Hi, new job. We're doing a small robot vacuum for hard floors that can also wipe with a damp cloth. The customer is the own-brand buyer of a household chain. Their shoppers live in flats, have never owned a robot and won't touch an app: press once and it goes. They'll take 60,000 a year and reopen the price every spring, so I need it at 32 euros ex works, battery included, with room to come down.

It has to get under a 90 mm cupboard and between chair legs 320 mm apart, and weigh under 2 kg with the mop on. One charge should give 80 minutes and do a 30 m² room. It holds 200 ml of dust and makes 10 mbar of suction, at no more than 65 dB(A) a metre away. It must stop at stairs and when it's picked up. Someone will step on it, so take 200 N anywhere on top. Plan for four runs a week over two years in a dusty living room. Owners must empty it and change brushes and battery without tools. The chain already sells the wiping cloths, 170 by 90 mm and 4 mm thick, and we have a 19 V, 0.6 A adapter with a 5.5 by 2.1 mm barrel plug. It has to pass EN 60335.

On making it: we have our own toolroom, moulding hall, sheet metal and machining shops and an assembly line. Outside we can call on die casters, extruders, blow moulders, rubber, foam and spring makers, platers, board assemblers, and the usual motor and battery suppliers.

---

**What the floor and the owner ask**

The robot comes out at 1.74 kg, or 17.1 N. It should run at about 0.23 m/s, so a knock carries ½ × 1.74 × 0.23² = 46 mJ. Eighty minutes at 15 W needs 20 Wh. The hardest load is the foot: 200 N over one wheel, on top of that wheel's own share.

**Finding its way for 32 euros**

A laser turret would map the room, but an 80 mm body leaves only 10 mm under the cupboard, and the turret costs money on every robot. I let it bounce instead. It sweeps 0.284 m × 0.23 m/s × 4,800 s = 314 m² per charge, ten times the 30 m² room. So the wheels need no encoders, and the controller only times its runs and turns.

A driven roller brush would help on carpet. On hard floors it adds a motor, a gear train and a tunnel that hair winds into. Two side brushes feed a 62 mm wide suction spout instead, and a soft scraper behind it stops what the brushes miss.

**Packing a round body**

A round plan slides along furniture without catching a corner. The bin lies across the middle, the fan behind it and the battery at the rear. The main board sits in the nose.

Four 18650 cells give 14.4 V × 2.0 Ah = 28.8 Wh. Cells of 1.5 Ah cost less, but with a fifth of their charge lost they would give 17 Wh, or 69 minutes. Laid in one row they would be 74 mm deep and run into the fan, so they lie two over two, 37 mm square. A second set of cells would add 190 g and use up the 2 kg limit.

The axle lies 32 mm behind the body's centre, because the brush gear trains end only about 9 mm ahead of the wheel bays. The price is that the front swings out to 174 mm from the turning point. The robot must back out of a corner before it turns.

**Wheels that drop**

Three fixed contacts would always stand on the floor. I still hang each wheel on an arm 50 mm long, because a wheel that drops can report a lift. It also keeps touching when the belly rides up on a cable. The arm falls 11.5°, which is 10 mm, and near the bottom it opens a switch. The spring pulls with about 6.8 N at 23.5 mm from the pivot: 6.8 × 23.5 / 50 = 3.2 N at the wheel. With the centre of mass about 25 mm ahead of the axle, each wheel carries 6.4 N, so in use the arm rests on its upper stop.

That stop stands under a post that reaches the deck, so a foot's load passes down to the wheel and not through the hood's screws. The 5 mm steel shaft is overhung. In the middle of its outer bush it sees 206 N × 17 mm / 12 mm³ = 290 MPa, which drawn free-cutting steel takes, as it yields only above 400 MPa.

**One gear train, four motors**

Brushed can motors are the cheapest. Three spur stages give 4.8 × 4 × 4.17 = 80 to 1 at the wheels and 57.6 to 1 at the brushes. Both use the same pinion and compound gear, so one tool makes 480,000 compound gears a year.

- **Wheels:** I allow 3.4 N for cloth, scraper and brushes, or 3.4 × 0.0295 / 2 = 0.05 N m each. The motor gives 3.2 mN m × 80 × 0.6 = 0.15 N m. Slipping at a grip of 0.7 takes 0.13 N m, so the wheels spin before the motors stall. At 75 rpm the 59 mm wheel runs at 0.23 m/s.
- **Brushes:** about 0.02 N m at 150 rpm, against an estimated need of 0.015 N m.

Pinions and output gears are PA6 and the compound gears acetal, so two of the three meshes pair unlike plastics. The middle mesh is acetal on acetal, which is the cost of the common gear.

**Air from slot to grille**

Air rises from the spout past a flap into the bin, then goes through a fleece and a pleated filter. Only clean air reaches the fan, and it leaves past the battery. The 56 mm impeller at 14,000 rpm has a tip speed of 41 m/s. Ideal pressure is 1.2 × 41² = 2.0 kPa, and half of that is the 10 mbar asked. A brushless motor would last longer but doesn't fit the price. The fan hangs on four rubber grommets to keep its hum out of the shell.

**Knocks, stairs and sills**

The bumper covers the front half and gives 4 mm. Its two springs take 2 × 1.6 N × 4 mm = 13 mJ, and four ribs take the rest against the shell. The switches are turned 40°, so they also feel a knock from the side.

Three infrared sensors look down. The front one is 39 mm ahead of the trailing caster roller, which leaves 0.17 s to stop. Just after reversing, the roller still points forward and only about 18 mm is left. The side ones are more than 40 mm ahead of the axle.

**Moulds, and what isn't moulded**

At 60,000 a year every plastic piece is injection moulded. Shells, wheel covers and wheel cases are ABS, and most skins are 2.8 mm. Bin and brush hubs are PP. The brush case is acetal, since it is also the bearing. Hooks and windows are formed where one mould half passes through the other, and most of those faces lean 3°. The grille's hooks and the brush arms lean less, so their tools will wear sooner. Tyres are moulded onto the hubs. Foam, felt and the bumper's rubber band are die cut, the hinge straps stamped, and the wheel shafts turned, milled and ground.

**Leads and charging**

Fifteen harnesses leave the main board. Those to the rear run round the bin and over the wheel hoods, with slack at the arms. Each kind has its own plug housing, so none fits another kind's socket. Battery and fan leads are 22 AWG, for about 1 A in all. Charging takes 0.56 A × 16.8 V = 9.4 W of the adapter's 11.4 W, and it waits when the pack is too cold or too hot. There is no main switch. Asleep, 2,000 mAh / 0.15 mA gives 13,300 hours.

**Building and mending**

Wheel drives, brush drives and fan are built aside and go into the chassis from above. The top closes on four screws. Bumper, covers, battery and brushes follow from outside. The owner lifts out the bin, snaps off the brushes and slides the grille 7 mm to free the battery. To change a wheel drive, the bumper and then the upper shell must come off.

**Check against the brief**

- **One press, no app:** to be tested. One button is drawn; the controller's program, with its time limits, isn't in the model yet.
- **Width under 320 mm:** met, 284 mm over the brush tips.
- **Height under 90 mm:** met, 80.2 mm at the button.
- **Mass under 2 kg:** met, 1.74 kg plus about 0.06 kg of mop and, soaked, at most 0.06 kg of water.
- **80 minutes:** met, 115 minutes at 15 W with a new pack. With a fifth of the charge lost, 14.4 × 2.0 × 0.8 = 23 Wh still gives 92 minutes. The controller ends each run at 80, so the spare charge adds no hours to the motors.
- **30 m² room:** to be tested, since the path is random.
- **200 ml of dust:** missed in use. About 200 ml fits only right up to the cover, and then no air gets through. About 80 ml lies below the riser's mouth; a fuller bin loads the filter and crowds the flap, so its use is to be tested. The bin must grow toward the nose, and the main board make room for it; how far has to be worked out.
- **10 mbar, 65 dB(A):** to be tested.
- **Stairs:** to be tested, above all just after reversing. No sensor guards the robot while it backs up, so the controller times that too, and never backs it further than it has just come forward. If 18 mm is too short, it must set off more slowly.
- **Stop when lifted:** to be tested; the switch opens late in the drop, after 8.5 of the 10 mm, so its tolerances have to be worked out.
- **200 N on top:** to be tested. With the foot over a wheel the shaft sees 290 MPa and holds; shells, caster fork and wheel cases are open, and so is a foot at the edge, where the robot tips. Over the caster, its 4 mm stem sees up to 204 N × 10.3 mm / 6.28 mm³ = 334 MPa, about where its soft steel yields, so it must be made thicker or harder. At a front corner it comes down on a brush hub, so the hub and its drive must bear the foot or be made stronger.
- **Two years:** 416 runs, about 550 hours. To be tested, with the brushed fan motor and the gear cases' plain butt seams as the weak spots. The motor's maker must state its brush life at this load, and the seams need a lip against dust.
- **No tools:** met for bin, brushes and battery.
- **Cloth and plug:** met in size, 170 by 90 by 4 mm and 5.5 by 2.1 mm. The chain's cloth needs two strips of loop tape sewn to its back. Will the chain have that done? How well it wipes under about 2 N is to be tested.
- **EN 60335:** to be tested.
- **32 euros:** not costed, nor is the room to come down; a costed parts list must come before release. Brushed motors, shared gears and the absence of a map serve it.
- **60,000 a year:** not shown. The processes suit it, but press hours and assembly time have to be worked out.

One limit lies outside the brief: the caster roller has a radius of only 8 mm and its fork clears the floor by 5 mm, so high door sills will stop the robot.

For the buyer: the model that follows doesn't have the larger bin, the stronger caster stem or the gear cases' dust lips yet. It can't be released before all three are in and tested, the parts list is costed, the robot has passed its tests at stairs, and the brushes have borne a foot at the edge.

design.py (build123d, millimetres) builds the pieces and their assembly, and ends with product, the parts list, where each made piece names the folder of its shop programs. Its other words: bodies: what moves as one, the first standing still; joins: how the copies of a body hold; joints: a tree, each at 0 in the pose drawn; stops: copies that meet at the end of a range; couples: gears, screws, belts and cables; followers: pushed along until they touch; rolls: how it runs on the floor; springs: their two ends; cables: drawn only; order: each copy with the way it comes from, and how far; show: about six seconds of the product at work; along: threaded on before the wire is fixed; beside: lies by the product; bends: pressed aside as the other moves; limbs: a latch, tab or flap that bends as part of its piece; yearly: how many are made in a year; spec: the ratings, loads, sizes and flows of such a product; drives: what moves each axis; tools: tool points with their payload. Part 1 of 4:

FILE: design.py
"""Round robot vacuum with two driven wheels, two side brushes, a suction slot and a clip-on mop. The front is -y."""

import functools
import math

from build123d import *


SIDES = {-1: "left", 1: "right"}  # as seen from below

# ---- Moulding and screws
SKIN, WALL, THIN, RIB, DRAFT = 2.8, 2.0, 1.5, 1.2, 0.8
SMALL_PILOT, SMALL_CLEAR, SMALL_BOSS = 1.7, 2.5, 4.6  # for 2.2 thread-forming screws
PILOT, CLEAR, BOSS = 2.3, 3.3, 6.0  # for 2.9 thread-forming screws
SHUT_OFF = 3  # lean of the faces where one half of a mould shuts on the other
LEAD_IN = 0.4  # at the mouths of bores that take a pin, shaft or bush

# ---- Body
MIDDLE_Y, BODY_R, FLOOR, CONE_R, RIM_Z, SEAM = 3, 139, 14, 118, 30, 35
SHOULDER_Z, EDGE_R, EDGE_Z, CREST_R, TOP = 72, 136.5, 76.5, 116, 79.5
NOSE_R, NOSE_FLOOR_R, LEDGE_R, LEDGE_Z = 128.5, 116.5, 120, 72  # the set-back front under the bumper
STEP = [(-150, 6.7), (-110, -4.5), (110, -4.5), (150, 6.7), (150, 150), (-150, 150)]  # where the full-size rear begins
SHELL_SCREWS, SHELL_SEAT_Z, TOWER_D, TOWER_BORE = [(124, 19.5), (66, -97)], 42, 10.4, 7.2
FLOOR_RIBS = [(22, -77, 94, -77), (50, -60.5, 31, -98), (20, -68, 50, -60.5), (50, -60.5, 64, -60.5), (50, -77, 64, -93), (94, -44, 113, -44), (38.5, 12, 67, 12),
    (38.5, 22, 67, 22)]
ROUND_Y, ROUND_D, ROUND_PROUD, LABEL = 38.5, 77, 1, (66.5, 30.5)
MOUND_Z = 11.5
MOUND_FOOT = [(-41, -49, 10), (41, -49, 10), (66, -35, 5), (65, -24, 5), (46, -2, 8), (-46, -2, 8), (-65, -24, 5), (-66, -35, 5)]
MOUND_TOP = [(-35, -37, 10), (35, -37, 10), (61, -32, 2), (60, -27, 2), (39, -7.5, 8), (-39, -7.5, 8), (-60, -27, 2), (-61, -32, 2)]
INLET_Y, INLET, INLET_OPENING, INLET_Z = -26, (62, 11.4), (66, 14), 7
SCRAPER_SCREWS = [(0, -12.8), (27, -12.8), (-27, -12.8), (49, -25), (-49, -25)]
SCRAPER_LINE, SCRAPER_T, SCRAPER_Z, WING_Z = [(47, -31.5), (38.5, -22.5), (31, -19.8)], 1.2, 0.8, 6.8
MOP_X, MOP_Y, MOP_SOCKET, MOP_PAD_Y, MOP_PAD_W, MOP_PAD_Z = 51, 42.5, (4, 8), (18, 55), 11.6, 11
SENSOR_R, SENSOR_SHIFT, SENSOR_ANGLES, SENSOR_WINDOW = 108.8, 4.6, (0, 80.6, -80.6), (10.6, 7)
SENSOR_Z, SENSOR_SCREW, SENSOR_PEG = 23, (-10.5, -1), (-5.5, -6)  # sensor boards
SENSOR_BOARD, SENSOR_BOARD_R, SENSOR_PLUG, SENSOR_EYES = (-14, 7.5, -8.6, 4.5), 1, (1.5, -4), (-3, 2.7)
SOCKET_ANGLE, SOCKET_FACE, SOCKET_DEPTH = 36.5, (13.6, 15), 14

# ---- Top, lid and button
LID_R, LID_FLAT_Y, LID_TAB, LID_TOP, LID_GAP, DECK = 98.5, -87.5, (30, 107), 80, 0.6, 73
GROOVE_R, GROOVE_Z, BRIDGE_X = (103, 114), 75.5, 36
PULL, BRIDGE_LINES = (19, 115), [(-94, 38), (-98.5, 34), (-103, 30)]
FINGER_DISHES, DISH_SPHERE_R, DISH_DEPTH = [(35, 27), (37, -45)], 17, 9
HINGE_Y, HINGE_Z, HINGE_X, HINGE_PIN, KNUCKLE_R = -98, 73.2, 24, (3, 10), 3.3
NECK_X, NECK_Z, NECK_SLOT, LID_OPEN = 21, 59.2, (-89, -66), 91
SLOT_X, HINGE_DIP = HINGE_X + 0.4, 2  # the slot lets the hinge pins through, which then dip under their saddles
CHEEK_W, HEEL_Y, NECK_RIB = 8, -104.5, 4
KEEPER, KEEPER_X, KEEPER_PITCH = (11, 16.4, 2), 27.2, 9.2
RELIEF_X = 58  # lets the lid's front edge swing by
BUTTON_Y, BUTTON = 86, (34, 17)
BUTTON_TRAVEL, BUTTON_PLAY = 0.3, 0.4  # the play under the deck keeps the switch unpressed at every tolerance
BUTTON_BOARD, BUTTON_BOARD_R, BUTTON_BOARD_Z, BUTTON_SCREW_X, BUTTON_PLUG = (72, 22), 2, 63, 23, (-30.5, 0)
LATCH_Y, LATCH_HOLE, STRIKE, LID_PAD = 64, 8, (5, 3, 0.8), (29, 70)
CATCH_SCREW_X, CATCH_PEG_X, CATCH_Z, FINGER_H = 20, 26, 64.7, 3.8

# ---- Bumper
BUMPER_R, BUMPER_Z, BUMPER_LIP_R, BUMPER_TOP, BUMPER_TRAVEL = 140.5, 24, 126.5, 78.5, 4
BUMPER_END = [(-150, -2.5), (-150, -150), (150, -150), (150, -2.5), (110, -12.5), (-110, -12.5)]
BAND_Z, BAND_H, BAND_T, BAND_ANGLE, BAND_END_R = 46, 9, 2, 164, 3
STRIP_R, STRIP_Z, STRIP_SCREW_R, STRIP_SCREW_ANGLES = 127, 19.5, 135.5, (10.3, 59.7, 120.3, 169.7)
SKID_R, SKID_ANGLES = 133.5, (0, 68.5, -68.5)
SKIRT_STEP, SIDE_TRAVEL = 1.1, 3  # the lower edge is set back; how far a knock from the side moves the bumper
LUG_Y, LUG_T, LUG_X, LUG_Z = -33, 2.4, (122, 129), 24.5  # guides of the bumper
FORK_X, FORK_TOP, PRONG, CENTRE_POST = (124.8, 129.5), 27.3, 3, (-128.6, 2.6)  # the post's y and diameter
SHELF_Z, FRONT_SHELF = (SEAM + 0.15, SEAM + 2), (6, -122)  # three shelves carry the bumper on the chassis rim
BUMPER_STOP_X, BUMPER_STOP_Z, SIDE_STOP_X = (12, 70), (46, 62), (108, 126)
BUMP_SPRING_X, BUMP_SPRING_Z, BUMP_SPRING_Y, BUMP_SPRING_D = 24, 38.5, (-131.5, -107.5), 6.5
BUMP_SWITCH_AT, BUMP_SKEW, FINGER_AT = (50, -96, 37.1), 40, 12  # turned to feel knocks from ahead and from the side; the main board keeps them on their pegs

# ---- Lever microswitch, subminiature standard size
SWITCH, SWITCH_HOLES, TERMINAL_PITCH, LEVER_PIVOT, LEVER_LENGTH, LEVER_SWING = (12.8, 6.5, 5.8), 6.5, 5.1, (-5.5, -1.0), 16, 18

# ---- Gears, module 0.5
MODULE, SHIFT, BACKLASH = 0.5, 0.3, 0.04
MOTOR_TEETH, WHEEL_TEETH, PINION_TEETH, AXLE_TEETH, BRUSH_TEETH = 10, 48, 12, 50, 36
WHEEL_W, PINION_W, OUTPUT_W, END_PLAY = 3, 5, 4.4, 0.15
GEAR_PIN, GEAR_PIN_W = (2, 16), -8.7
FIRST_W, SECOND_W, OUTPUT_AT, MOTOR_PINION_W = -6.4, -2.8, 0.8, -6.6  # levels along the shafts, from the middle of a case
MOTOR_D, WHEEL_MOTOR_L, BRUSH_MOTOR_L = 24.4, 30.8, 12.3  # 370 and 300 can motors
WHEEL_MOTOR_FACE, BRUSH_MOTOR_FACE, MOTOR_SEAT = (17, 3), (16, 2), 2.5  # pitch and thread of their two holes; the screws enter the cans by 1.5
MOTOR_SHAFT = (2, 5.5)  # diameter, and length from the can's face

# ---- Wheel drive
WHEEL_D, WHEEL_WIDTH, WHEEL_X, AXLE_Y, AXLE_Z = 59, 16.5, 106, 35, 29.5
RIM_D, TREAD_BLOCKS, TREAD_DEPTH = 50, 22, 0.7
CASE_X, CASE_W, NOSE_END_R, GEAR_ROOM_R = 79, 8.5, 15.2, 14.6
TRAIN_ANGLES, PIVOT, TRUNNION_D, ARM_DROP = (75, 15, -48), (50, 0), 6, 11.5  # from the axle
CASE_SCREWS, HORN, STOP_PAD, STOP_X = [(16, 2), (-11, 18), (42, 13.5)], (42, 23.5), (2, 31), 85.2
SHAFT_D, JOURNAL_D, SHAFT_FLAT, SHAFT_W = 5, 4, 2, (-10.3, -4.2, 6.8, 14.5, 30.6, 33)  # end, shoulder, flats, groove, end
INNER_GROOVE_W, INNER_BUSH_W = -9.35, -7.3
SHAFT_PLAY, SHAFT_LEAD = 0.04, 0.3
CLIP_GROOVE = (3.2, 0.7)  # for a DIN 6799 3.2 clip
COVER_X, COVER_Y, COVER_TAB, COVER_SCREW, COVER_WINDOW = (63, 95.8), (4.5, 91.5), 11.6, (79.5, 0), (70, 88.2, 20, 50.6)
TONGUE = (78.5, 87, 93.8)
WELL = (96, 116, 3, 68)
BAY = [(68.2, 3, 1), (116, 3, 1.5), (116, 68, 3), (95, 68), (95, 90.3, 1), (68.2, 90.3, 1)]
BAY_WALL, HOOD_ROOF, HOOD_SCREWS = 1.7, 64, [(92, -3.4), (102, 74), (61.8, 30)]
HOOD_EAR, HOOD_EAR_WAYS = (9.6, 4.7, 14), (0, 90, -90)  # width, reach to the wall, height of the gussets
ARM_SPRING_X, ARM_SPRING_D, ANCHOR_Y, PEG_D = 91.7, 6, 11, 3.4
LIFT_SWITCH_AT, LIFT_FINGER_W, LIFT_LEVER_ANGLE = (75.2, 11, 32.7), 5.2, 2  # the lever faces up, and the dropped arm presses it to this angle

# ---- Caster
CASTER_Y, CASTER_WELL_D, CASTER_ROOF, TRAIL = -77, 41.6, 27.3, 10.3
FORK_R, ROLLER_D, ROLLER_L, ROLLER_PIN = 19, 16, 16.8, (3, 26)
LIP_GAP, LIP_W = 2.8, 1.3  # the lips that hold the roller's pin
STEM_D, STEM_Z, COLLAR_D, SOCKET_TOP = 4, (19.5, 26.3, 27.3, 36.2, 38.5), 7, 36  # end, collar, groove, end
CASTER_RIB, CASTER_RIB_ANGLES = 1.6, (22.5, 67.5, 112.5, 157.5)  # carry the socket when someone stands on the robot

# ---- Side brushes
BRUSH_X, BRUSH_Y, BRUSH_R, BRUSH_PHASE = 80, -62.5, 62, {-1: 202, 1: 93}
HUB_D, HUB_Z, ARM_R, ARM_Z, ARM_SLOPE, ARM_W = 26.6, 8, 23, 7.6, 22, 6.2
TUFT_TIP = (10.5, 2.6)  # a free tuft ends 7 below the floor line
TUFT_ROOT, TUFT_HOLE = (3.2, 6), (3.1, 6.3)
DISH, DISH_R, DISH_Z, RECESS_D, RECESS_Z = (74.5, -58), 30.5, 17.5, 30, 20
BRUSH_SKEW, BRUSH_CASE_Z, BRUSH_CASE_R, BRUSH_EAR, BRUSH_EAR_Z = 5, 30.3, 14.6, (18, 20), 35.3
POST, JOURNAL, BEARING_Z, BARB_Z, FELT = 5, 8, 17.5, 11.4, (8.2, 14.4)

# ---- Bin
BIN_X, BIN_Y, BIN_SIDE_Y, BIN_FLANGE, BIN_DRAFT = 63.5, (-47.5, 18), -15, 2, 1
BIN_FLOOR, BIN_STEP, RISER_Z, FLAP_PEG = 20.5, (-1.5, 42.8), 46, (18, -35.5)
OUTLET, FILTER_Y, FILTER = (26, 5, 13), -3, (119, 30.4, 6)
PLEATS, PLEAT_PITCH, FILTER_SEAL = (113.6, 25.2, 3.8), 2, (2.5, 2, 1.2)  # the seal's width, thickness and room
FLAP, FLAP_T, FLAP_HOLE = (-INLET[0] / 2, INLET[0] / 2, FLAP_PEG[1] - 4.6, INLET_Y + INLET[1] / 2, 4), 0.5, 2.6
FLEECE, MOUTH, GASKET = (FILTER[0] - 3.2, FILTER[1] - 3.2, 1), (0.8 - OUTLET[0], OUTLET[0] - 0.8, OUTLET[1] + 0.3, OUTLET[2], 1), (3.1, 3)
GATE_RELIEF = (6, 3.6, 0.5)  # room in the cover for the gate's scar on the filter frame
FLAP_HEAD = (4.4, 0.8)  # heat-staked over the flap
BIN_RIBS, BIN_LIFT = (18, 52), 75
COVER_SEAL, LATCH_TAB, LATCH_BARB = (-1, 1.7, 1, 0.7), (28, 1.5), (10, 0.6)  # the seal's two insets, thickness and room; the barbs

# ---- Fan
FAN_AT, SCROLL_AT = (-3.5, 42), (0.3, 39)  # the impeller runs off centre, so the volute grows from 2 to 12 wide
SCROLL_Z, SCROLL_R, DUCT, DUCT_LEAN = (17, 27.3, 28.8), 35, (-14, 77.5), 6  # the outlet leans away from the wheel motor's tags
IMPELLER_D, IMPELLER_Z, BLADE_H, BLADES, EYE_D = 56, 19.1, 5.2, 9, 21
FAN_HOOD_R, FAN_HOOD_Z, FAN_MOTOR_Z, MOUTH_Z = 27.5, 38.9, 34.5, 40.8
FAN_MOTOR, FAN_SHAFT, FAN_MOTOR_FACE = (27.7, 32.6), (2.3, 14), (16, 2.5)  # 365 can motor
FAN_SCREW_ANGLES, EYE_GAP = (128, 200, 340), 0.45
GROMMETS, GROMMET, SLEEVE = [(38.5, 12), (-38.5, 12), (43, 43), (-43, 43)], (8, 6, 4.5), (3, 4, 7, 0.4)  # sleeve: bore, tube, flange, its thickness

# ---- Battery and grille
GRILLE_X, GRILLE_Y, SLOT_W, SLOT_GROOVE = 57, 78, 2, 0.8
SLOTS_X = (0, 5.6, 11.2, 22.4, 35.3, 41, 46.6, 52.2)
SLOT_ROWS, SLOT_RADII, SKID_RIB_X, TAPE_X = (84.6, 96, 101), (119.7, 126, 136), 16.8, 28.5
BATTERY, BATTERY_Y, BATTERY_Z, BATTERY_ROOF = (68, 37, 37), 100.5, 19.5, 58.7  # four 18650 cells
BAY_ROOF, GRILLE_HOOKS, BATTERY_PAD = 33, (90, 104.3), (56, 12, 3)
HOOK_BARB, GRILLE_SLIDE, DETENT = 1.7, 7, 0.5  # the grille slides back past four detents with about 20 N, and then comes off
LEAD_HOLE, CONNECTOR, CONNECTOR_Z, CONNECTOR_PITCH = (43, 97), (5.8, 12.4), (27, 41), 3  # the pack unplugs inside its bay

# ---- Main board
BOARD, BOARD_R, BOARD_Y, BOARD_Z, BOARD_T, BOARD_SCREWS = (110, 47), 3, -79, 43, 1.6, [(50, -60.5), (31, -98)]
PLUG_PITCH, SIDE_PLUG_X, REAR_PLUG_Y = {"VH": 3.96, "XH": 2.5, "PH": 2, "ZH": 1.5, "SH": 1}, 51, 19.7  # JST sockets, from the middle of the board
# x, y, angle, series, pins: each kind of lead has a housing of its own, and fits no other socket
PLUGS = {"battery": (28.5, 17.5, 180, "VH", 3), "fan": (16.5, 17.5, 180, "VH", 2), "charger": (-31, 18.8, 180, "XH", 2), "button": (-20.5, REAR_PLUG_Y, 180, "PH", 4),
    "front drop": (0, -17.5, 0, "ZH", 4)}
for side, hand in SIDES.items():
    PLUGS |= {f"{hand} lift": (side * 40.5, REAR_PLUG_Y, 180, "PH", 3), f"{hand} bump": (side * 36, -10.5, 0, "ZH", 3)}
    PLUGS |= {f"{hand} {name}": (side * SIDE_PLUG_X, y, side * 90, *kind) for name, y, *kind in (("wheel", 10.5, "PH", 2), ("brush", 4, "ZH", 2), ("drop", -3.3, "ZH", 4))}

# ---- Mop
CLOTH, CLOTH_R, CLOTH_T, HEM, CLOTH_Y, MOP_ASIDE = (170, 90), 7, 2, 4.5, 43.5, 175
MOP_PLATE_Z, MOP_FLOAT, MOP_NOTCH = 2 * CLOTH_T, 1.5, (68.5, 21, 51)  # off the floor the holder hangs so much lower; the notches clear the wheel arms
MOP_HOOK_W = 8.2  # at its root
TAPE, TAPE_Y = (128, 16, 1.25), (CLOTH_Y - 28, CLOTH_Y + 28)  # hook and loop are 2.5 thick together
LEAF_X, LEAF_Y, LEAF_W, LEAF_PRESS = (10, 50), (MOP_Y - 9.5, MOP_Y + 9.5), 5, 2.5  # with its weight, four leaves press the mop down with 2 N


def polar(r, angle, at=(0, 0)):
    return at[0] + r * math.cos(math.radians(angle)), at[1] + r * math.sin(math.radians(angle))


def centres(a, b):
    return MODULE * (a + b) / 2


SECOND = polar(centres(AXLE_TEETH, PINION_TEETH), TRAIN_ANGLES[0])
FIRST = polar(centres(WHEEL_TEETH, PINION_TEETH), TRAIN_ANGLES[1], SECOND)
MOTOR = polar(centres(WHEEL_TEETH, MOTOR_TEETH), TRAIN_ANGLES[2], FIRST)
BRUSH_SECOND = polar(centres(BRUSH_TEETH, PINION_TEETH), 90)
BRUSH_FIRST = polar(centres(WHEEL_TEETH, PINION_TEETH), 90, BRUSH_SECOND)
BRUSH_MOTOR = polar(centres(WHEEL_TEETH, MOTOR_TEETH), 90, BRUSH_FIRST)
PIVOT_Y = AXLE_Y + PIVOT[0]
KEEPER_SCREWS = [(KEEPER_X, HINGE_Y + way * KEEPER_PITCH / 2) for way in (-1, 1)]
FAN_SCREWS = [polar(SCROLL_R + 3, angle, SCROLL_AT) for angle in FAN_SCREW_ANGLES]
FAN_MOTOR_SCREWS = [polar(FAN_MOTOR_FACE[0] / 2, angle, FAN_AT) for angle in (0, 180)]
STRIP_SCREWS = [polar(STRIP_SCREW_R, -angle, (0, MIDDLE_Y)) for angle in STRIP_SCREW_ANGLES]
SENSOR_PLACES = [Pos(0, MIDDLE_Y) * Rot(0, 0, angle) * Pos(SENSOR_SHIFT, -SENSOR_R) for angle in SENSOR_ANGLES]
SOCKET_PLACE = Pos(0, MIDDLE_Y) * Rot(0, 0, SOCKET_ANGLE) * Pos(0, BODY_R)
BRUSH_PLACES = {side: Pos(side * BRUSH_X, BRUSH_Y) * Rot(0, 0, -side * BRUSH_SKEW) for side in (-1, 1)}


# ---------------------------------------------------------------- Sketches and features
def disc(x, y, d):
    with BuildSketch() as sketch:
        with Locations((x, y)):
            Circle(d / 2)
    return sketch.sketch


def discs(points, d):
    return [disc(x, y, d) for x, y in points]


def oval(x, y, length, width, angle=0):
    with BuildSketch() as sketch:
        with Locations((x, y)):
            SlotOverall(length, width, rotation=angle)
    return sketch.sketch


def outline(corners, inset=0):
    """A polygon through corners (x, y, radius), moved inward by inset."""
    points = [Vector(c[0], c[1]) for c in corners]
    hand = math.copysign(1, sum(a.cross(b).Z for a, b in zip(points, points[1:] + points[:1])))
    stops = []
    for k, corner in enumerate(corners):
        a, b = (points[k] - points[k - 1]).normalized(), (points[(k + 1) % len(points)] - points[k]).normalized()
        turn = math.atan2(a.cross(b).Z, a.dot(b))
        at = points[k] + Vector(-a.Y - b.Y, a.X + b.X) * (hand * inset / (1 + a.dot(b)))
        radius = corner[2] - math.copysign(1, turn * hand) * inset if len(corner) > 2 and corner[2] else 0
        run = radius * math.tan(abs(turn) / 2)
        stops.append((at - a * run, at + (b - a).normalized() * radius * (1 / math.cos(turn / 2) - 1), at + b * run) if radius > 0.3 else (at,))
    with BuildSketch() as sketch:
        with BuildLine():
            for before, stop in zip(stops[-1:] + stops, stops):
                Line(before[-1], stop[0])
                if len(stop) > 1:
                    ThreePointArc(*stop)
        make_face()
    return sketch.sketch


def rect(x0, x1, y0, y1, radius=0, inset=0):
    return outline([(x0, y0, radius), (x1, y0, radius), (x1, y1, radius), (x0, y1, radius)], inset)


def patch(x, y, length, width, radius=0, inset=0):
    return rect(x - length / 2, x + length / 2, y - width / 2, y + width / 2, radius, inset)


def belt(circles, inset=0):
    """The outline that runs anticlockwise round circles (x, y, radius); a negative radius is a hollow."""
    circles = [(x, y, r - inset) for x, y, r in circles]
    normals = [math.degrees(math.atan2(b[1] - a[1], b[0] - a[0]) - math.acos((a[2] - b[2]) / math.dist(a[:2], b[:2]))) for a, b in zip(circles, circles[1:] + circles[:1])]
    with BuildSketch() as sketch:
        with BuildLine():
            for k, (x, y, r) in enumerate(circles):
                sweep = (normals[k] - normals[k - 1]) % 360 - 360 * (r < 0)
                ThreePointArc(*[polar(r, normals[k - 1] + sweep * share, (x, y)) for share in (0, 0.5, 1)])
                following = circles[(k + 1) % len(circles)]
                Line(polar(r, normals[k], (x, y)), polar(following[2], normals[k], following))
        make_face()
    return sketch.sketch


def merged(*sketches, less=(), within=None):
    with BuildSketch() as sketch:
        add(list(sketches))
        if less:
            add(list(less), mode=Mode.SUBTRACT)
        if within:
            add(within, mode=Mode.INTERSECT)
    return sketch.sketch


def both(points):
    """The points and their mirror images across the middle plane."""
    return [(side * x, y) for x, y in points for side in (1, -1)]


def prism(sketch, z0, z1, angle=DRAFT):
    """A sketch at z0 drawn out to z1, narrowing by the draft angle; a negative angle widens it."""
    with BuildPart() as solid:
        extrude(Pos(0, 0, z0) * sketch, amount=abs(z1 - z0), dir=(0, 0, z1 - z0))
        if angle:
            draft([face for face in solid.faces() if abs(face.normal_at().Z) < 0.5], Plane((0, 0, z0), z_dir=(0, 0, z1 - z0)), angle)
    return solid.part


def place(solids, mode=Mode.ADD, twice=False):
    """Adds solids to the piece being built; twice: with their mirror images."""
    solids = solids if isinstance(solids, list) else [solids]
    add(solids + [solid.mirror(Plane.YZ) for solid in solids if twice], mode=mode)


def pad(sketches, z0, z1, angle=DRAFT, twice=False, mode=Mode.ADD):
    place([prism(sketch, z0, z1, angle) for sketch in (sketches if isinstance(sketches, list) else [sketches])], mode, twice)


def pocket(sketches, z0, z1, angle=DRAFT, twice=False):
    pad(sketches, z0, z1, angle, twice, Mode.SUBTRACT)


def turned(corners, at=(0, 0), inset=0, start=0, sweep=360):
    """A section (radius, z) revolved about an upright axis."""
    with BuildPart() as solid:
        revolve(Rot(0, 0, start) * (Plane.XZ * outline(corners, inset)), Axis.Z, sweep)
    return Pos(*at) * solid.part


def across(sketch, x0, x1):
    """A side section (y, z) drawn out along x."""
    with BuildPart() as solid:
        extrude(Plane.YZ.offset(x0) * sketch, amount=x1 - x0, dir=(1, 0, 0))
    return solid.part


def along(sketch, y0, y1, angle=0):
    """A front section (x, z) at y0 drawn out to y1, narrowing by the draft angle."""
    return Plane.XZ.location * prism(sketch, -y0, -y1, angle)


def notch(middle, width, z0, z1):
    """The section of a notch that opens at z0 and narrows toward z1."""
    lean = abs(z1 - z0) * math.tan(math.radians(SHUT_OFF))
    return outline([(middle - width / 2 - lean, z0), (middle + width / 2 + lean, z0), (middle + width / 2, z1), (middle - width / 2, z1)])


def lead_in(at, d, z, way, size=LEAD_IN):
    """Chamfers the mouth of a bore at the height z; way is +1 where the bore opens upward."""
    add(turned([(0, z - way * (size + 0.2)), (d / 2 - 0.2, z - way * (size + 0.2)), (d / 2 + size + 0.05, z + way * 0.05), (0, z + way * 0.05)], at), mode=Mode.SUBTRACT)


def gear(teeth, shift):
    """Involute teeth with a pressure angle of 20 degrees; one tooth lies on +x."""
    pressure, pitch = math.radians(20), MODULE * teeth / 2
    base, tip, root = pitch * math.cos(pressure), pitch + MODULE * (1 + shift), pitch - MODULE * (1.25 - shift)
    involute = lambda angle: math.tan(angle) - angle
    half = lambda r: math.degrees((math.pi / 2 + 2 * shift * math.tan(pressure) - BACKLASH / MODULE) / teeth + involute(pressure) - involute(math.acos(min(base / r, 1))))
    foot = base if base > root + 0.1 else root
    with BuildLine() as tooth:
        for hand in (-1, 1):
            ThreePointArc(*[polar(r, hand * half(r)) for r in (foot, (foot + tip) / 2, tip)])
            if foot > root:
                Line(polar(root, hand * half(foot)), polar(foot, hand * half(foot)))
        Line(polar(tip, -half(tip)), polar(tip, half(tip)))
        Line(polar(root, half(foot)), polar(root, 360 / teeth - half(foot)))
    with BuildSketch() as sketch:
        make_face([edge.rotate(Axis.Z, 360 * k / teeth) for k in range(teeth) for edge in tooth.edges()])
    return sketch.sketch


def flatted(d, flat):
    return merged(disc(0, 0, d), within=rect(-flat, flat, -d, d))


# ---------------------------------------------------------------- Chassis
@functools.cache
def rear_hull(t, top=SEAM):
    """The dished underside, t inside its skin."""
    return turned([(-t, FLOOR), (CONE_R, FLOOR, 8), (BODY_R - 0.1, RIM_Z), (BODY_R, top + t), (-t, top + t)], (0, MIDDLE_Y), t)


@functools.cache
def lower_hull(t, top=SEAM):
    """The outer shape of the chassis, t inside its skin."""
    lean = (top - SEAM) * math.tan(math.radians(DRAFT))
    with BuildPart() as hull:
        add(rear_hull(t, top))
        pad(outline(STEP, t - lean), top, FLOOR - 5, mode=Mode.INTERSECT)
        add(turned([(-t, FLOOR), (NOSE_FLOOR_R - 3.5, FLOOR), (NOSE_FLOOR_R, FLOOR + 1.5), (NOSE_R - 0.3, RIM_Z + 2), (NOSE_R, top + t), (-t, top + t)],
            (0, MIDDLE_Y), t, 180, 180))
        # Dishes round the side brushes
        slope = (DISH_Z - FLOOR) / (DISH_R - 10)
        place(turned([(0, FLOOR - 1 + t), (DISH_R + 1 / slope, FLOOR - 1 + t), (10, DISH_Z + t), (0, DISH_Z + t)], DISH), Mode.SUBTRACT, twice=True)
        # Mound round the inlet, round boss under the fan, pads of the mop sockets
        loft([Pos(0, 0, FLOOR + t + 0.01) * outline(MOUND_FOOT, t / 4), Pos(0, 0, MOUND_Z + t) * outline(MOUND_TOP, t / 4)], ruled=True)
        pad(outline(MOUND_FOOT, t / 4), FLOOR + t + 0.01, DISH_Z + t, -DRAFT)
        pad(disc(0, ROUND_Y, ROUND_D + 1 - t), FLOOR + t + 0.2, FLOOR - ROUND_PROUD + t, 35)
        pad_side = outline([(MOP_PAD_Y[0], FLOOR), (MOP_PAD_Y[0] + 6, MOP_PAD_Z), (MOP_PAD_Y[1] - 0.5, MOP_PAD_Z), (MOP_PAD_Y[1], FLOOR), (MOP_PAD_Y[1] + 0.5, FLOOR + 8),
            (MOP_PAD_Y[0] - 16, FLOOR + 8)], t)
        place(across(pad_side, MOP_X - MOP_PAD_W / 2 + t, MOP_X + MOP_PAD_W / 2 - t), twice=True)
        # The seats of the wheel covers stay flat where the underside rises
        seat = outline([(COVER_X[0] - 2, WELL[3] - 8), (COVER_X[1] + 2, WELL[3] - 8), (COVER_X[1] + 2, COVER_Y[1] + 2, 1.5), (TONGUE[1] + 2, COVER_Y[1] + 2),
            (TONGUE[1] + 2, TONGUE[2] + 2), (TONGUE[0] - 2, TONGUE[2] + 2), (TONGUE[0] - 2, COVER_Y[1] + 2), (COVER_X[0] - 2, COVER_Y[1] + 2)], t)
        pad(seat, FLOOR + t, RIM_Z, -DRAFT, twice=True)
    return hull.part


def cover_outline(inset=0):
    x, half = COVER_SCREW[0], COVER_TAB / 2
    tip = COVER_SCREW[1] - half
    return outline([(COVER_X[0], COVER_Y[0]), (x - half, COVER_Y[0]), (x - half, tip, half - 0.2), (x + half, tip, half - 0.2), (x + half, COVER_Y[0]),
        (COVER_X[1], COVER_Y[0]), (COVER_X[1], COVER_Y[1]), (COVER_X[0], COVER_Y[1])], inset)


def grille_outline(inset=0):
    return outline([(-GRILLE_X, GRILLE_Y, 5), (GRILLE_X, GRILLE_Y, 5), (GRILLE_X, 150), (-GRILLE_X, 150)], inset)


def battery_outline(inset=0):
    return patch(0, BATTERY_Y, BATTERY[0] + 1.6, BATTERY[1] + 1.6, 1, inset)


def brush_ears():
    return [(spot.X, spot.Y) for side in (1, -1) for spot in [(BRUSH_PLACES[1] * Pos(side * BRUSH_EAR[0], BRUSH_EAR[1])).position]]


def bump_seat():
    """The place of the right bump switch in plan, with its lever toward -y."""
    return Pos(*BUMP_SWITCH_AT[:2]) * Rot(0, 0, BUMP_SKEW)


def switch_pegs():
    return [(spot.X, spot.Y) for way in (-1, 1) for spot in [(bump_seat() * Pos(way * SWITCH_HOLES / 2, 5)).position]]


def duct_side(y, inset=0):
    """The x of the fan outlet's leaning wall."""
    lean = math.radians(DUCT_LEAN)
    return SCROLL_AT[0] + (SCROLL_R - inset) / math.cos(lean) - (y - SCROLL_AT[1]) * math.tan(lean)


def duct_seat():
    """The recess in the battery bay's wall that the fan's outlet stands in; it leans beside the window."""
    z0, z1, top, foot = FLOOR + SKIN, SCROLL_Z[1], BAY_ROOF + 3, GRILLE_Y - 0.45
    lintel = foot + (z1 - z0) * math.tan(math.radians(SHUT_OFF))
    section = outline([(GRILLE_Y - 4, z0), (foot, z0), (lintel, z1), (lintel + 0.1, top), (GRILLE_Y - 4, top)])
    return across(section, -60, 60) & prism(rect(DUCT[0] - 2, duct_side(DUCT[1]) + 2, GRILLE_Y - 3, GRILLE_Y + 1), z0, top, -0.6)


def hook_window(y):
    """A keyhole for one of the grille's hooks: narrow under the barb, then a detent, then wide enough to let the barb out."""
    face = SLOTS_X[-1] - SLOT_W / 2
    back, edge, peak, wide = face - 2.8, face + 0.35, face + 0.2 - DETENT, face + HOOK_BARB + 0.4
    return outline([(back, y - 2.4), (edge, y - 2.4), (edge, y + 2.2), (peak, y + 2.85), (peak, y + 3.1), (edge, y + 4.2), (wide, y + 4.2), (wide, y + GRILLE_SLIDE + 2.6),
        (back, y + GRILLE_SLIDE + 2.6)])


def chassis_fittings():
    """The walls, wells and bosses that stand on the chassis floor"""
    root = FLOOR + 0.5
    with BuildPart() as fittings:
        # Battery bay, caster well with its socket, brush recesses, screw towers
        pad(grille_outline(-1.8), root, BAY_ROOF + WALL)
        pad(battery_outline(-WALL), BAY_ROOF, BATTERY_ROOF + 1.8)
        pad(disc(0, CASTER_Y, CASTER_WELL_D + 2 * WALL), root, CASTER_ROOF + WALL)
        pad(disc(0, CASTER_Y, STEM_D + 4.4), CASTER_ROOF + 1, SOCKET_TOP)
        pad([oval(0, CASTER_Y, CASTER_WELL_D + WALL, CASTER_RIB, angle) for angle in CASTER_RIB_ANGLES], CASTER_ROOF + 1, SEAM - 0.2, 0.6)
        pad(disc(BRUSH_X, BRUSH_Y, RECESS_D + 2 * WALL), root, RECESS_Z + WALL, twice=True)
        pad(discs(both(SHELL_SCREWS), TOWER_D + 0.6), root, SHELL_SEAT_Z + WALL + 1.2)
        # Wheel bays, with the ledge of the cover and the bosses of the hood
        pad(outline(BAY, -BAY_WALL - 0.2), root, AXLE_Z, twice=True)
        pad(cover_outline(-WALL), root, FLOOR + SKIN + WALL, twice=True)
        pad(discs(both(HOOD_SCREWS), BOSS), root, AXLE_Z)
        pad(disc(*COVER_SCREW, SMALL_BOSS + 1), root, FLOOR + 9, twice=True)
        # Posts of the board, the brush drives, the fan and the scraper
        pad(discs(both(BOARD_SCREWS), BOSS), root, BOARD_Z)
        pad(discs(both(brush_ears()), BOSS), root, BRUSH_EAR_Z)
        pad(discs(GROMMETS, BOSS + 0.2), root, (SCROLL_Z[1] + SCROLL_Z[2] - GROMMET[2]) / 2, 0.6)
        pad(discs(SCRAPER_SCREWS, SMALL_BOSS + 0.4), MOUND_Z + 1, FLOOR + 3.1)
        # Cradles of the bumper springs, pedestals of the bump switches
        x, back, half = BUMP_SPRING_X, BUMP_SPRING_Y[1], BUMP_SPRING_D / 2 + 0.3
        cradle = outline([(x - half - 1.9, -130), (x - half, -130), (x - half, back - 0.1), (x + half, back - 0.1), (x + half, -130), (x + half + 1.9, -130),
            (x + half + 1.9, back + 2), (x - half - 1.9, back + 2)])
        pad([cradle, rect(x - 0.9, x + 0.9, back - 3, back + 1)], root, SEAM, 0.6, twice=True)
        pedestal = [patch(way * SWITCH_HOLES / 2, 4, 3, 6) for way in (-1, 1)] + [rect(-3, 3, 1.5, 3.3)]
        pad([bump_seat() * sketch for sketch in pedestal], root, BUMP_SWITCH_AT[2], 0.6, twice=True)
        # Ribs of the floor
        pad([oval((x0 + x1) / 2, (y0 + y1) / 2, math.dist((x0, y0), (x1, y1)) + THIN, THIN, math.degrees(math.atan2(y1 - y0, x1 - x0))) for x0, y0, x1, y1 in FLOOR_RIBS],
            root, FLOOR + 8, 0.6, twice=True)
        # Light tubes of the drop sensors; the boards shut them, so no light passes from lamp to receiver
        tube = [prism(patch(0, 0, *SENSOR_WINDOW, 1.5, -THIN), root, SENSOR_Z), prism(disc(*SENSOR_SCREW, SMALL_BOSS + 0.4), root, SENSOR_Z),
            prism(disc(*SENSOR_PEG, 3.6), root, SENSOR_Z), prism(disc(*SENSOR_PEG, 2), SENSOR_Z - 1, SENSOR_Z + 2.5, 1)]
        place([spot * solid for spot in SENSOR_PLACES for solid in tube])
        # Ribs under and behind the charging socket
        place([SOCKET_PLACE * prism(rect(-1, 1, -SOCKET_DEPTH - 1, -1.5), root, SEAM),
            SOCKET_PLACE * prism(rect(-5, 5, -SOCKET_DEPTH - 2.4, -SOCKET_DEPTH), root, SEAM + 5, 0.6)])
        add(lower_hull(1, 80), mode=Mode.INTERSECT)
    return fittings.part


@functools.cache
def make_chassis():
    with BuildPart() as chassis:
        add(lower_hull(0))
        add(lower_hull(SKIN, SEAM + 1), mode=Mode.SUBTRACT)
        add(chassis_fittings())
        # Battery bay: seat of the grille, room, window for the fan's air, holes for the hooks and the lead
        with BuildPart(mode=Mode.SUBTRACT):
            pad(grille_outline(-0.5), FLOOR - 1, RIM_Z, 0.6)
            add(rear_hull(SKIN + 0.05, SEAM + 1), mode=Mode.SUBTRACT)
        with BuildPart(mode=Mode.SUBTRACT):
            pad(grille_outline(0.8), FLOOR - 1, BAY_ROOF)
            add(turned([(0, 0), (BODY_R - SKIN - 0.1, 0), (BODY_R - SKIN - 0.7, SEAM), (0, SEAM)], (0, MIDDLE_Y)), mode=Mode.INTERSECT)
        pocket(battery_outline(), BAY_ROOF - 1, BATTERY_ROOF)
        add(duct_seat(), mode=Mode.SUBTRACT)
        pocket(rect(DUCT[0], duct_side(DUCT[1]), GRILLE_Y - 1, GRILLE_Y + 3), FLOOR + SKIN, SCROLL_Z[1], 0.6)
        pocket([hook_window(y) for y in GRILLE_HOOKS], BAY_ROOF - 1, BAY_ROOF + 3, 0, twice=True)
        pocket(patch(*LEAD_HOLE, *CONNECTOR, 0, -0.1), BAY_ROOF - 1, BAY_ROOF + 3, 0)
        # Wheel bays
        pocket(outline(BAY), FLOOR + SKIN, AXLE_Z + 1, -0.6, twice=True)
        pocket(rect(WELL[0] - 0.5, *WELL[1:], 1.5, 0.1), FLOOR + SKIN + 0.2, FLOOR - 1, -DRAFT, twice=True)
        pocket(cover_outline(-0.25), FLOOR - 1, FLOOR + SKIN, 0, twice=True)
        pocket(rect(TONGUE[0] - 0.3, TONGUE[1] + 0.3, COVER_Y[1] - 3, TONGUE[2] + 0.3), FLOOR + SKIN, AXLE_Z + 1, -0.6, twice=True)
        inner_x = BAY[0][0]
        place([across(notch(AXLE_Y + MOTOR[0] - 0.5, MOTOR_D + 2, AXLE_Z + 1, FLOOR + 5), inner_x - 3, inner_x + 1),
            across(disc(PIVOT_Y, AXLE_Z, TRUNNION_D + 0.3), inner_x - 3, BAY[4][0] + 4)], Mode.SUBTRACT, twice=True)
        # Anchors of the suspension springs
        pad(rect(inner_x - 1, COVER_X[1], WELL[2] - 1, ANCHOR_Y + 5), FLOOR + SKIN, FLOOR + SKIN + WALL, 0, twice=True)
        shoulder = AXLE_Z + HORN[1] - 1.5
        pad(rect(ARM_SPRING_X - 1.4, ARM_SPRING_X + 1.4, WELL[2] - 1, ANCHOR_Y + 3), FLOOR + 3, AXLE_Z, 0.6, twice=True)
        pad(merged(rect(ARM_SPRING_X - 1.2, ARM_SPRING_X + 1.2, WELL[2] + 1, ANCHOR_Y), disc(ARM_SPRING_X, ANCHOR_Y, PEG_D + 1.2)), FLOOR + 3, shoulder - 2, 0.6, twice=True)
        pad(disc(ARM_SPRING_X, ANCHOR_Y, PEG_D + 0.1), shoulder - 3, HOOD_ROOF - 0.5, 0.6, twice=True)
        # Cradles of the lift switches, with room for the terminals and notches for the leads
        x, y, z = LIFT_SWITCH_AT
        seat = z - SWITCH[1]
        pad(patch(x, y, SWITCH[0], SWITCH[2], 0, -THIN), FLOOR + SKIN + 1, AXLE_Z, 0.6, twice=True)
        pocket(patch(x, y, SWITCH[0], SWITCH[2], 0, -0.1), seat, AXLE_Z + 1, -0.6, twice=True)
        pocket(patch(x, y, SWITCH[0] - 0.2, SWITCH[2] - 2), seat + 1, FLOOR + SKIN + WALL, 0.6, twice=True)
        place([along(notch(x + way * TERMINAL_PITCH, 1.6, AXLE_Z + 1, seat - 2.9), WELL[2] - 2.5, y) for way in (-1, 1)], Mode.SUBTRACT, twice=True)
        # Caster well, brush recesses, screw towers
        pocket(disc(0, CASTER_Y, CASTER_WELL_D), FLOOR - 1, CASTER_ROOF)
        pocket(disc(0, CASTER_Y, STEM_D + 0.2), CASTER_ROOF - 1, SOCKET_TOP + 1, 0)
        pocket(disc(BRUSH_X, BRUSH_Y, RECESS_D), FLOOR - 1, RECESS_Z, twice=True)
        pocket(disc(BRUSH_X, BRUSH_Y, JOURNAL + 4.4), RECESS_Z - 1, RECESS_Z + 3, 0, twice=True)
        pocket(discs(both(SHELL_SCREWS), TOWER_BORE), FLOOR - 1, SHELL_SEAT_Z)
        pocket(discs(both(SHELL_SCREWS), CLEAR), SHELL_SEAT_Z - 1, SHELL_SEAT_Z + 3, 0)
        pocket(discs(both(SHELL_SCREWS), BOSS), SHELL_SEAT_Z + 4, SHELL_SEAT_Z + WALL, 0)
        # Inlet, label field, mop sockets, sensor windows
        pocket(oval(0, INLET_Y - 0.8, *INLET_OPENING), MOUND_Z - 1, FLOOR + 1, 0)
        pocket(patch(0, ROUND_Y, *LABEL, 2), FLOOR - 2, FLOOR - ROUND_PROUD + 0.3, 0)
        pocket(patch(MOP_X, MOP_Y, *MOP_SOCKET), MOP_PAD_Z - 1, FLOOR + 1, 0, twice=True)
        length, width = SENSOR_WINDOW
        window = [prism(patch(0, 0, length, width, 1.5), FLOOR - 1, FLOOR + 1.5, 0),
            prism(rect(-length / 2 + 0.1, -0.8, -width / 2 + 0.1, width / 2 - 0.1, 1.3), FLOOR + 1, SENSOR_Z + 1, -0.6),
            prism(disc(SENSOR_EYES[1], 0, 3.4), FLOOR + 1, SENSOR_Z, 0), prism(rect(0.5, length / 2, -width / 2 + 0.1, width / 2 - 0.1, 1.3), FLOOR + 3, SENSOR_Z + 1, -0.6),
            prism(disc(*SENSOR_SCREW, SMALL_PILOT), SENSOR_Z + 1, FLOOR + 2, 0)]
        place([spot * solid for spot in SENSOR_PLACES for solid in window], Mode.SUBTRACT)
        # Upper walls of the spring cradles, pegs of the switches, lugs that guide the bumper and the post that centres it
        x, back, half = BUMP_SPRING_X, BUMP_SPRING_Y[1], BUMP_SPRING_D / 2 + 0.52
        pad(outline([(x - half - 1.4, back - 9), (x - half, back - 9), (x - half, back), (x + half, back), (x + half, back - 9), (x + half + 1.4, back - 9),
            (x + half + 1.4, back + 1.7), (x - half - 1.4, back + 1.7)]), SEAM, BUMP_SPRING_Z + 3.5, 0.6, twice=True)
        pad(discs(both(switch_pegs()), 2.06), BUMP_SWITCH_AT[2], BUMP_SWITCH_AT[2] + 3, 0)
        post_y, post_d = CENTRE_POST
        pad(rect(*LUG_X, LUG_Y - LUG_T / 2, LUG_Y + LUG_T / 2), SEAM, LUG_Z, 0.6, twice=True)
        pad(rect(-post_d / 2 - 0.2, post_d / 2 + 0.2, post_y - post_d / 2 - 0.2, MIDDLE_Y - NOSE_R + 1.9), SEAM, FORK_TOP + 0.7, 0.6)
        pad(disc(0, post_y, post_d), FORK_TOP + 1, LUG_Z, 0.6)
        # Pilot holes
        pocket(discs(both(BOARD_SCREWS), PILOT), BOARD_Z, BOARD_Z - 9, 0)
        pocket(discs(both(brush_ears()), PILOT), BRUSH_EAR_Z, BRUSH_EAR_Z - 9, 0)
        pocket(discs(GROMMETS, PILOT), SEAM, FLOOR + SKIN - 0.2, 0)
        pocket(discs(both(HOOD_SCREWS), PILOT), AXLE_Z + 1, AXLE_Z - 7.8, 0)
        pocket(discs(SCRAPER_SCREWS + both([COVER_SCREW]), SMALL_PILOT), MOUND_Z - 1, FLOOR + 10, 0)
    return chassis.part

@functools.cache
def make_wheel_cover_right():
    low = AXLE_Z - PIVOT[0] * math.sin(math.radians(ARM_DROP))
    with BuildPart() as cover:
        pad(cover_outline(), FLOOR, FLOOR + SKIN, 0)
        # Saddles that take the gear case's bearing boss when the wheel drops
        for x, chord in ((COVER_X[0], 20), (COVER_WINDOW[0] - THIN, 18), (COVER_WINDOW[1], 18), (COVER_X[1] - WALL, 20)):
            radius = (chord**2 / 4 + WALL**2) / (2 * WALL)
            add(across(merged(disc(AXLE_Y, FLOOR - WALL + radius, 2 * radius), within=rect(0, 70, 0, FLOOR + 0.5)), x, x + (WALL if chord > 18 else THIN)))
        dropped = AXLE_Y + PIVOT[0] * (1 - math.cos(math.radians(ARM_DROP)))
        add(across(disc(dropped, low + 0.2, 11.4), COVER_WINDOW[1] - 1, COVER_X[1] + 1), mode=Mode.SUBTRACT)
        add(across(disc(dropped, low, 8.4), COVER_WINDOW[0] - 2, COVER_WINDOW[0] + 1), mode=Mode.SUBTRACT)
        pocket([rect(x0, x1, AXLE_Y - 4.3, AXLE_Y + 4.3) for x0, x1 in ((COVER_X[0] + WALL, COVER_WINDOW[0] - THIN), (COVER_WINDOW[1] + THIN, COVER_X[1] - WALL))],
            FLOOR - 3, FLOOR + 3, 0)
        x0, x1, y0, y1 = COVER_WINDOW
        add(across(outline([(y0, FLOOR - 1), (y1, FLOOR - 1), (y1, FLOOR + 0.5), (y1 + 1.5, FLOOR + 3), (y0, FLOOR + 3)]), x0, x1), mode=Mode.SUBTRACT)
        # Tongue that hooks into the chassis
        top = FLOOR + SKIN
        add(across(outline([(COVER_Y[1] - 5, top - 1), (COVER_Y[1], top - 1), (COVER_Y[1], top + 0.15), (TONGUE[2], top + 0.25), (TONGUE[2], top + 1.6),
            (COVER_Y[1] - 5, top + 1.6)]), *TONGUE[:2]))
        pocket(disc(*COVER_SCREW, 7), FLOOR - 1, FLOOR + 0.7, 0)
        pocket(disc(*COVER_SCREW, SMALL_CLEAR), FLOOR, FLOOR + 3, 0)
    return cover.part


def mirrored(piece):
    with BuildPart() as other:
        mirror(piece, Plane.YZ)
    return other.part


def make_wheel_cover_left():
    return mirrored(make_wheel_cover_right())


@functools.cache
def make_grille():
    reach = lambda r, x: math.sqrt(r * r - x * x)
    slot = lambda x, y0, y1: oval(x, (y0 + y1) / 2, y1 - y0, SLOT_W, 90)
    columns = sorted({side * x for x in SLOTS_X for side in (-1, 1)})
    with BuildPart() as grille:
        add(rear_hull(0))
        add(rear_hull(SKIN, SEAM + 1), mode=Mode.SUBTRACT)
        pad(grille_outline(), FLOOR - 1, RIM_Z - 0.2, 0.6, mode=Mode.INTERSECT)
        pocket([slot(x, *SLOT_ROWS[:2]) for x in columns] + [slot(x, SLOT_ROWS[2], reach(SLOT_RADII[0], x)) for x in columns], FLOOR - 1, SEAM, 0)
        pocket([slot(x, reach(SLOT_RADII[1], x), reach(SLOT_RADII[2], x)) for x in columns + [-SKID_RIB_X, SKID_RIB_X]], FLOOR + SKIN, SEAM, -DRAFT)
        pocket([rect(x - SLOT_W / 2, x + SLOT_W / 2, SLOT_ROWS[1] - 2, SLOT_ROWS[2] + 2) for x in columns], FLOOR - 1, FLOOR + SLOT_GROOVE, 0)  # the slots run on as grooves
        # Two skid ribs, two smooth fields, grip ridges, and the arrow of the way that it slides off
        place(across(merged(disc(101, FLOOR + 41, 88), within=rect(70, 130, 0, FLOOR + 0.5)), SKID_RIB_X - 2.1, SKID_RIB_X + 2.1), twice=True)
        pocket(oval(TAPE_X, 99, 30, 7.6, 90), FLOOR - 1, FLOOR + 0.3, 0, twice=True)
        pad([rect(33, 43, y, y + 0.6) for y in (79.3, 80.6, 81.9, 83.2)], FLOOR + 0.5, FLOOR - 0.4, 0, twice=True)
        pocket(outline([(-2.5, 80.5), (2.5, 80.5), (0, 83.5)]), FLOOR - 1, FLOOR + 0.3, 0)
        # Ribs that carry the battery, and four square hooks that lie on the bay's roof
        pad([rect(x - 0.7, x + 0.7, BATTERY_Y - 14, BATTERY_Y + 14) for x in (SKID_RIB_X, TAPE_X)], FLOOR + 1, BATTERY_Z, twice=True)
        face, catch = SLOTS_X[-1] - SLOT_W / 2, BAY_ROOF + WALL + 0.1
        hook = outline([(face - 2.2, FLOOR + 1), (face, FLOOR + 1), (face + 0.22, catch), (face + HOOK_BARB, catch), (face + HOOK_BARB, catch + 1.5), (face + 0.2, catch + 2.6),
            (face - 1.8, catch + 2.6)])
        with BuildPart():
            place([along(hook, y - 3, y + 3) for y in GRILLE_HOOKS], twice=True)
            pad([rect(-60, 60, y - 2.3, y + 2.3) for y in GRILLE_HOOKS], FLOOR, catch + 4, 0.6, mode=Mode.INTERSECT)
    return grille.part


def scraper_band(front, back):
    """A band that follows the scraper's line, between two distances behind it."""
    line = [(-x, y) for x, y in SCRAPER_LINE] + SCRAPER_LINE[::-1]
    area = [(-SCRAPER_LINE[0][0] - 17, SCRAPER_LINE[0][1] - 18), *line[1:-1], (SCRAPER_LINE[0][0] + 17, SCRAPER_LINE[0][1] - 18)]
    return merged(outline(area, -back), less=[outline(area, -front)], within=rect(-70, 70, SCRAPER_LINE[0][1], 0))


def make_scraper():
    with BuildPart() as scraper:
        pad(scraper_band(0, SCRAPER_T), MOUND_Z, SCRAPER_Z, 0.6)
        add(along(outline([(-60, WING_Z), (-37, WING_Z), (-33, SCRAPER_Z), (33, SCRAPER_Z), (37, WING_Z), (60, WING_Z), (60, FLOOR), (-60, FLOOR)]), -40, 0),
            mode=Mode.INTERSECT)
        pad(scraper_band(0, 3.4), MOUND_Z, MOUND_Z - 1, 0)  # the foot under the holder
        pad(merged(scraper_band(2.4, 3.4), within=rect(-30, 30, -40, 0)), MOUND_Z, MOUND_Z - 1.6, 0)  # a bead that the holder's groove keeps
    return scraper.part


def make_scraper_holder():
    tip_y = SCRAPER_LINE[0][1]
    half = [(46, tip_y), (58, tip_y, 1.5), (59.5, -28, 2), (38.5, -8, 12)]
    with BuildPart() as holder:
        pad(outline(half + [(-x, *rest) for x, *rest in half[::-1]]), MOUND_Z, MOUND_Z - SKIN, 0)
        pocket(scraper_band(-14, SCRAPER_T + 0.1), MOUND_Z + 1, 0, 0)
        pocket(scraper_band(0, 3.7), MOUND_Z + 1, MOUND_Z - 0.85, 0)
        pocket(merged(scraper_band(2.3, 3.7), within=rect(-30.3, 30.3, -40, 0)), MOUND_Z + 1, MOUND_Z - 1.7, 0)
        pocket(discs(SCRAPER_SCREWS, 4.8), 0, MOUND_Z - SKIN + 0.7, 0)
        pocket(discs(SCRAPER_SCREWS, SMALL_CLEAR), 0, FLOOR, 0)
    return holder.part


# ---------------------------------------------------------------- Upper shell, lid and button
def lid_outline(inset=0):
    """A circle with a flat at the hinge and a tab at the back."""
    with BuildSketch() as sketch:
        add([disc(0, MIDDLE_Y, 2 * (LID_R - inset)),
            outline([(-LID_TAB[0] - 1.5, 80), (LID_TAB[0] + 1.5, 80), (LID_TAB[0], LID_TAB[1], 2.5), (-LID_TAB[0], LID_TAB[1], 2.5)], inset)])
        add(rect(-120, 120, LID_FLAT_Y + inset, 120), mode=Mode.INTERSECT)
        fillet(sketch.vertices().group_by(Axis.Y)[0], 15 - inset)
        fillet(sketch.vertices().filter_by_position(Axis.Y, 85, LID_TAB[1] - 6.5 - inset), 4 + inset)
    return sketch.sketch


def bin_bow():
    """The radii of the bin's front corners and of its bow, and the direction in which they touch."""
    rise, corner = BIN_SIDE_Y - BIN_Y[0], 12
    bow = ((BIN_X - corner) ** 2 + rise**2 - corner**2) / (2 * (rise - corner))
    return corner, bow, math.degrees(math.atan2(rise - bow, BIN_X - corner))


def bin_outline(inset=0):
    """Straight at the back and sides, bowed in front."""
    corner, _, angle = bin_bow()
    with BuildSketch() as sketch:
        with BuildLine():
            start = (BIN_X - corner, BIN_SIDE_Y)
            touch, x, back = polar(corner - inset, angle, start), BIN_X - inset, BIN_Y[1] - inset
            ThreePointArc((-touch[0], touch[1]), (0, BIN_Y[0] + inset), touch)
            for side in (-1, 1):
                ThreePointArc(*[(side * px, py) for px, py in (touch, polar(corner - inset, angle / 2, start), (x, BIN_SIDE_Y))])
                Line((side * x, BIN_SIDE_Y), (side * x, back))
            Line((-x, back), (x, back))
        make_face()
        fillet(sketch.vertices().group_by(Axis.Y)[-1], 3 - inset)
    return sketch.sketch


@functools.cache
def bin_body(inset, top=DECK):
    """The stepped shape of the bin, and of its well where inset is negative."""
    with BuildPart() as body:
        pad(bin_outline(inset - (top - DECK) * math.tan(math.radians(BIN_DRAFT))), top, BIN_FLOOR + inset, BIN_DRAFT)
        pocket(rect(-80, 80, BIN_STEP[0] - inset, 40), BIN_STEP[1] + inset, 0, -BIN_DRAFT)
    return body.part


@functools.cache
def upper_hull(t, bottom=SEAM):
    """The outer shape of the upper shell, t inside its skin."""
    with BuildPart() as hull:
        add(turned([(-t, bottom - t), (BODY_R, bottom - t), (BODY_R - 0.6, SHOULDER_Z, 6), (EDGE_R, EDGE_Z, 2.5), (CREST_R, TOP), (-t, TOP)], (0, MIDDLE_Y), t))
        pad(outline(STEP, t), bottom, TOP + 1, mode=Mode.INTERSECT)
        add(turned([(-t, bottom - t), (NOSE_R, bottom - t), (NOSE_R - 0.6, LEDGE_Z - 0.6, 1), (LEDGE_R, LEDGE_Z), (LEDGE_R - 1, TOP - 1.5, 2.5), (CREST_R - 3, TOP),
            (-t, TOP)], (0, MIDDLE_Y), t, 180, 180))
        # The groove round the lid, broken by a bridge in front and behind
        with BuildPart(mode=Mode.SUBTRACT):
            run = (GROOVE_R[1] - GROOVE_R[0] - 2) / (TOP - GROOVE_Z)
            add(turned([(GROOVE_R[0] - 1.5, TOP + 2), (GROOVE_R[0], GROOVE_Z), (GROOVE_R[0] + 2, GROOVE_Z), (GROOVE_R[1] + 2 * run, TOP + 2)], (0, MIDDLE_Y), -t))
            pocket(rect(-BRIDGE_X - 2.5 + t, BRIDGE_X + 2.5 - t, -150, 150), GROOVE_Z - 3, TOP + 5, 18)
        pocket(lid_outline(-LID_GAP - t), DECK - t, TOP + 1, -2)
        pocket(rect(-PULL[0], PULL[0], LID_TAB[1] - 5, PULL[1] - 1, 3, -t), GROOVE_Z - t, TOP + 1, -12)
        with Locations(*[(x, y, DECK - DISH_DEPTH + DISH_SPHERE_R) for x, y in both(FINGER_DISHES)]):
            Sphere(DISH_SPHERE_R + t, mode=Mode.SUBTRACT)
        add(bin_body(-0.6 - 0.9 * t, DECK + 1), mode=Mode.SUBTRACT)
    return hull.part


def shell_notches():
    """Openings in the upper shell's rim for the bumper's springs, fingers and shelves, wide enough for its side travel, and for the charging socket."""
    front, room, shelf_top = MIDDLE_Y - NOSE_R - 1, 2 * SIDE_TRAVEL + 1, SHELF_Z[1] + 0.6
    springs = [along(notch(side * BUMP_SPRING_X, BUMP_SPRING_D + room - 1, SEAM - 1, BUMP_SPRING_Z + 4.5), front, front + 9) for side in SIDES]
    fingers = [along(notch(side * (finger_tip().X + 1), 2 + room, SEAM - 1, BOARD_Z), front + 8, front + 17) for side in SIDES]
    shelves = [along(notch(0, 2 * FRONT_SHELF[0] + room, SEAM - 1, shelf_top), front, front + 6)]
    shelves += [across(notch(LUG_Y + 1, 16, SEAM - 1, shelf_top), x, x + 12) for x in (-LUG_X[1], LUG_X[1] - 12)]
    return springs + fingers + shelves + [SOCKET_PLACE * along(notch(0, SOCKET_FACE[0], SEAM - 1, SEAM + SOCKET_FACE[1]), -4, 3)]


def behind_slot():
    """The room under the bridge that the lid's neck swings into; it leans where it meets the slot."""
    z0, z1, edge = DECK - SKIN - 1, TOP - SKIN, NECK_SLOT[0] - 0.05
    foot = edge + (z1 - z0) * math.tan(math.radians(SHUT_OFF))
    return across(outline([(edge - 4, z0), (foot, z0), (edge, z1), (edge - 4, z1)]), -SLOT_X - 1, SLOT_X + 1)
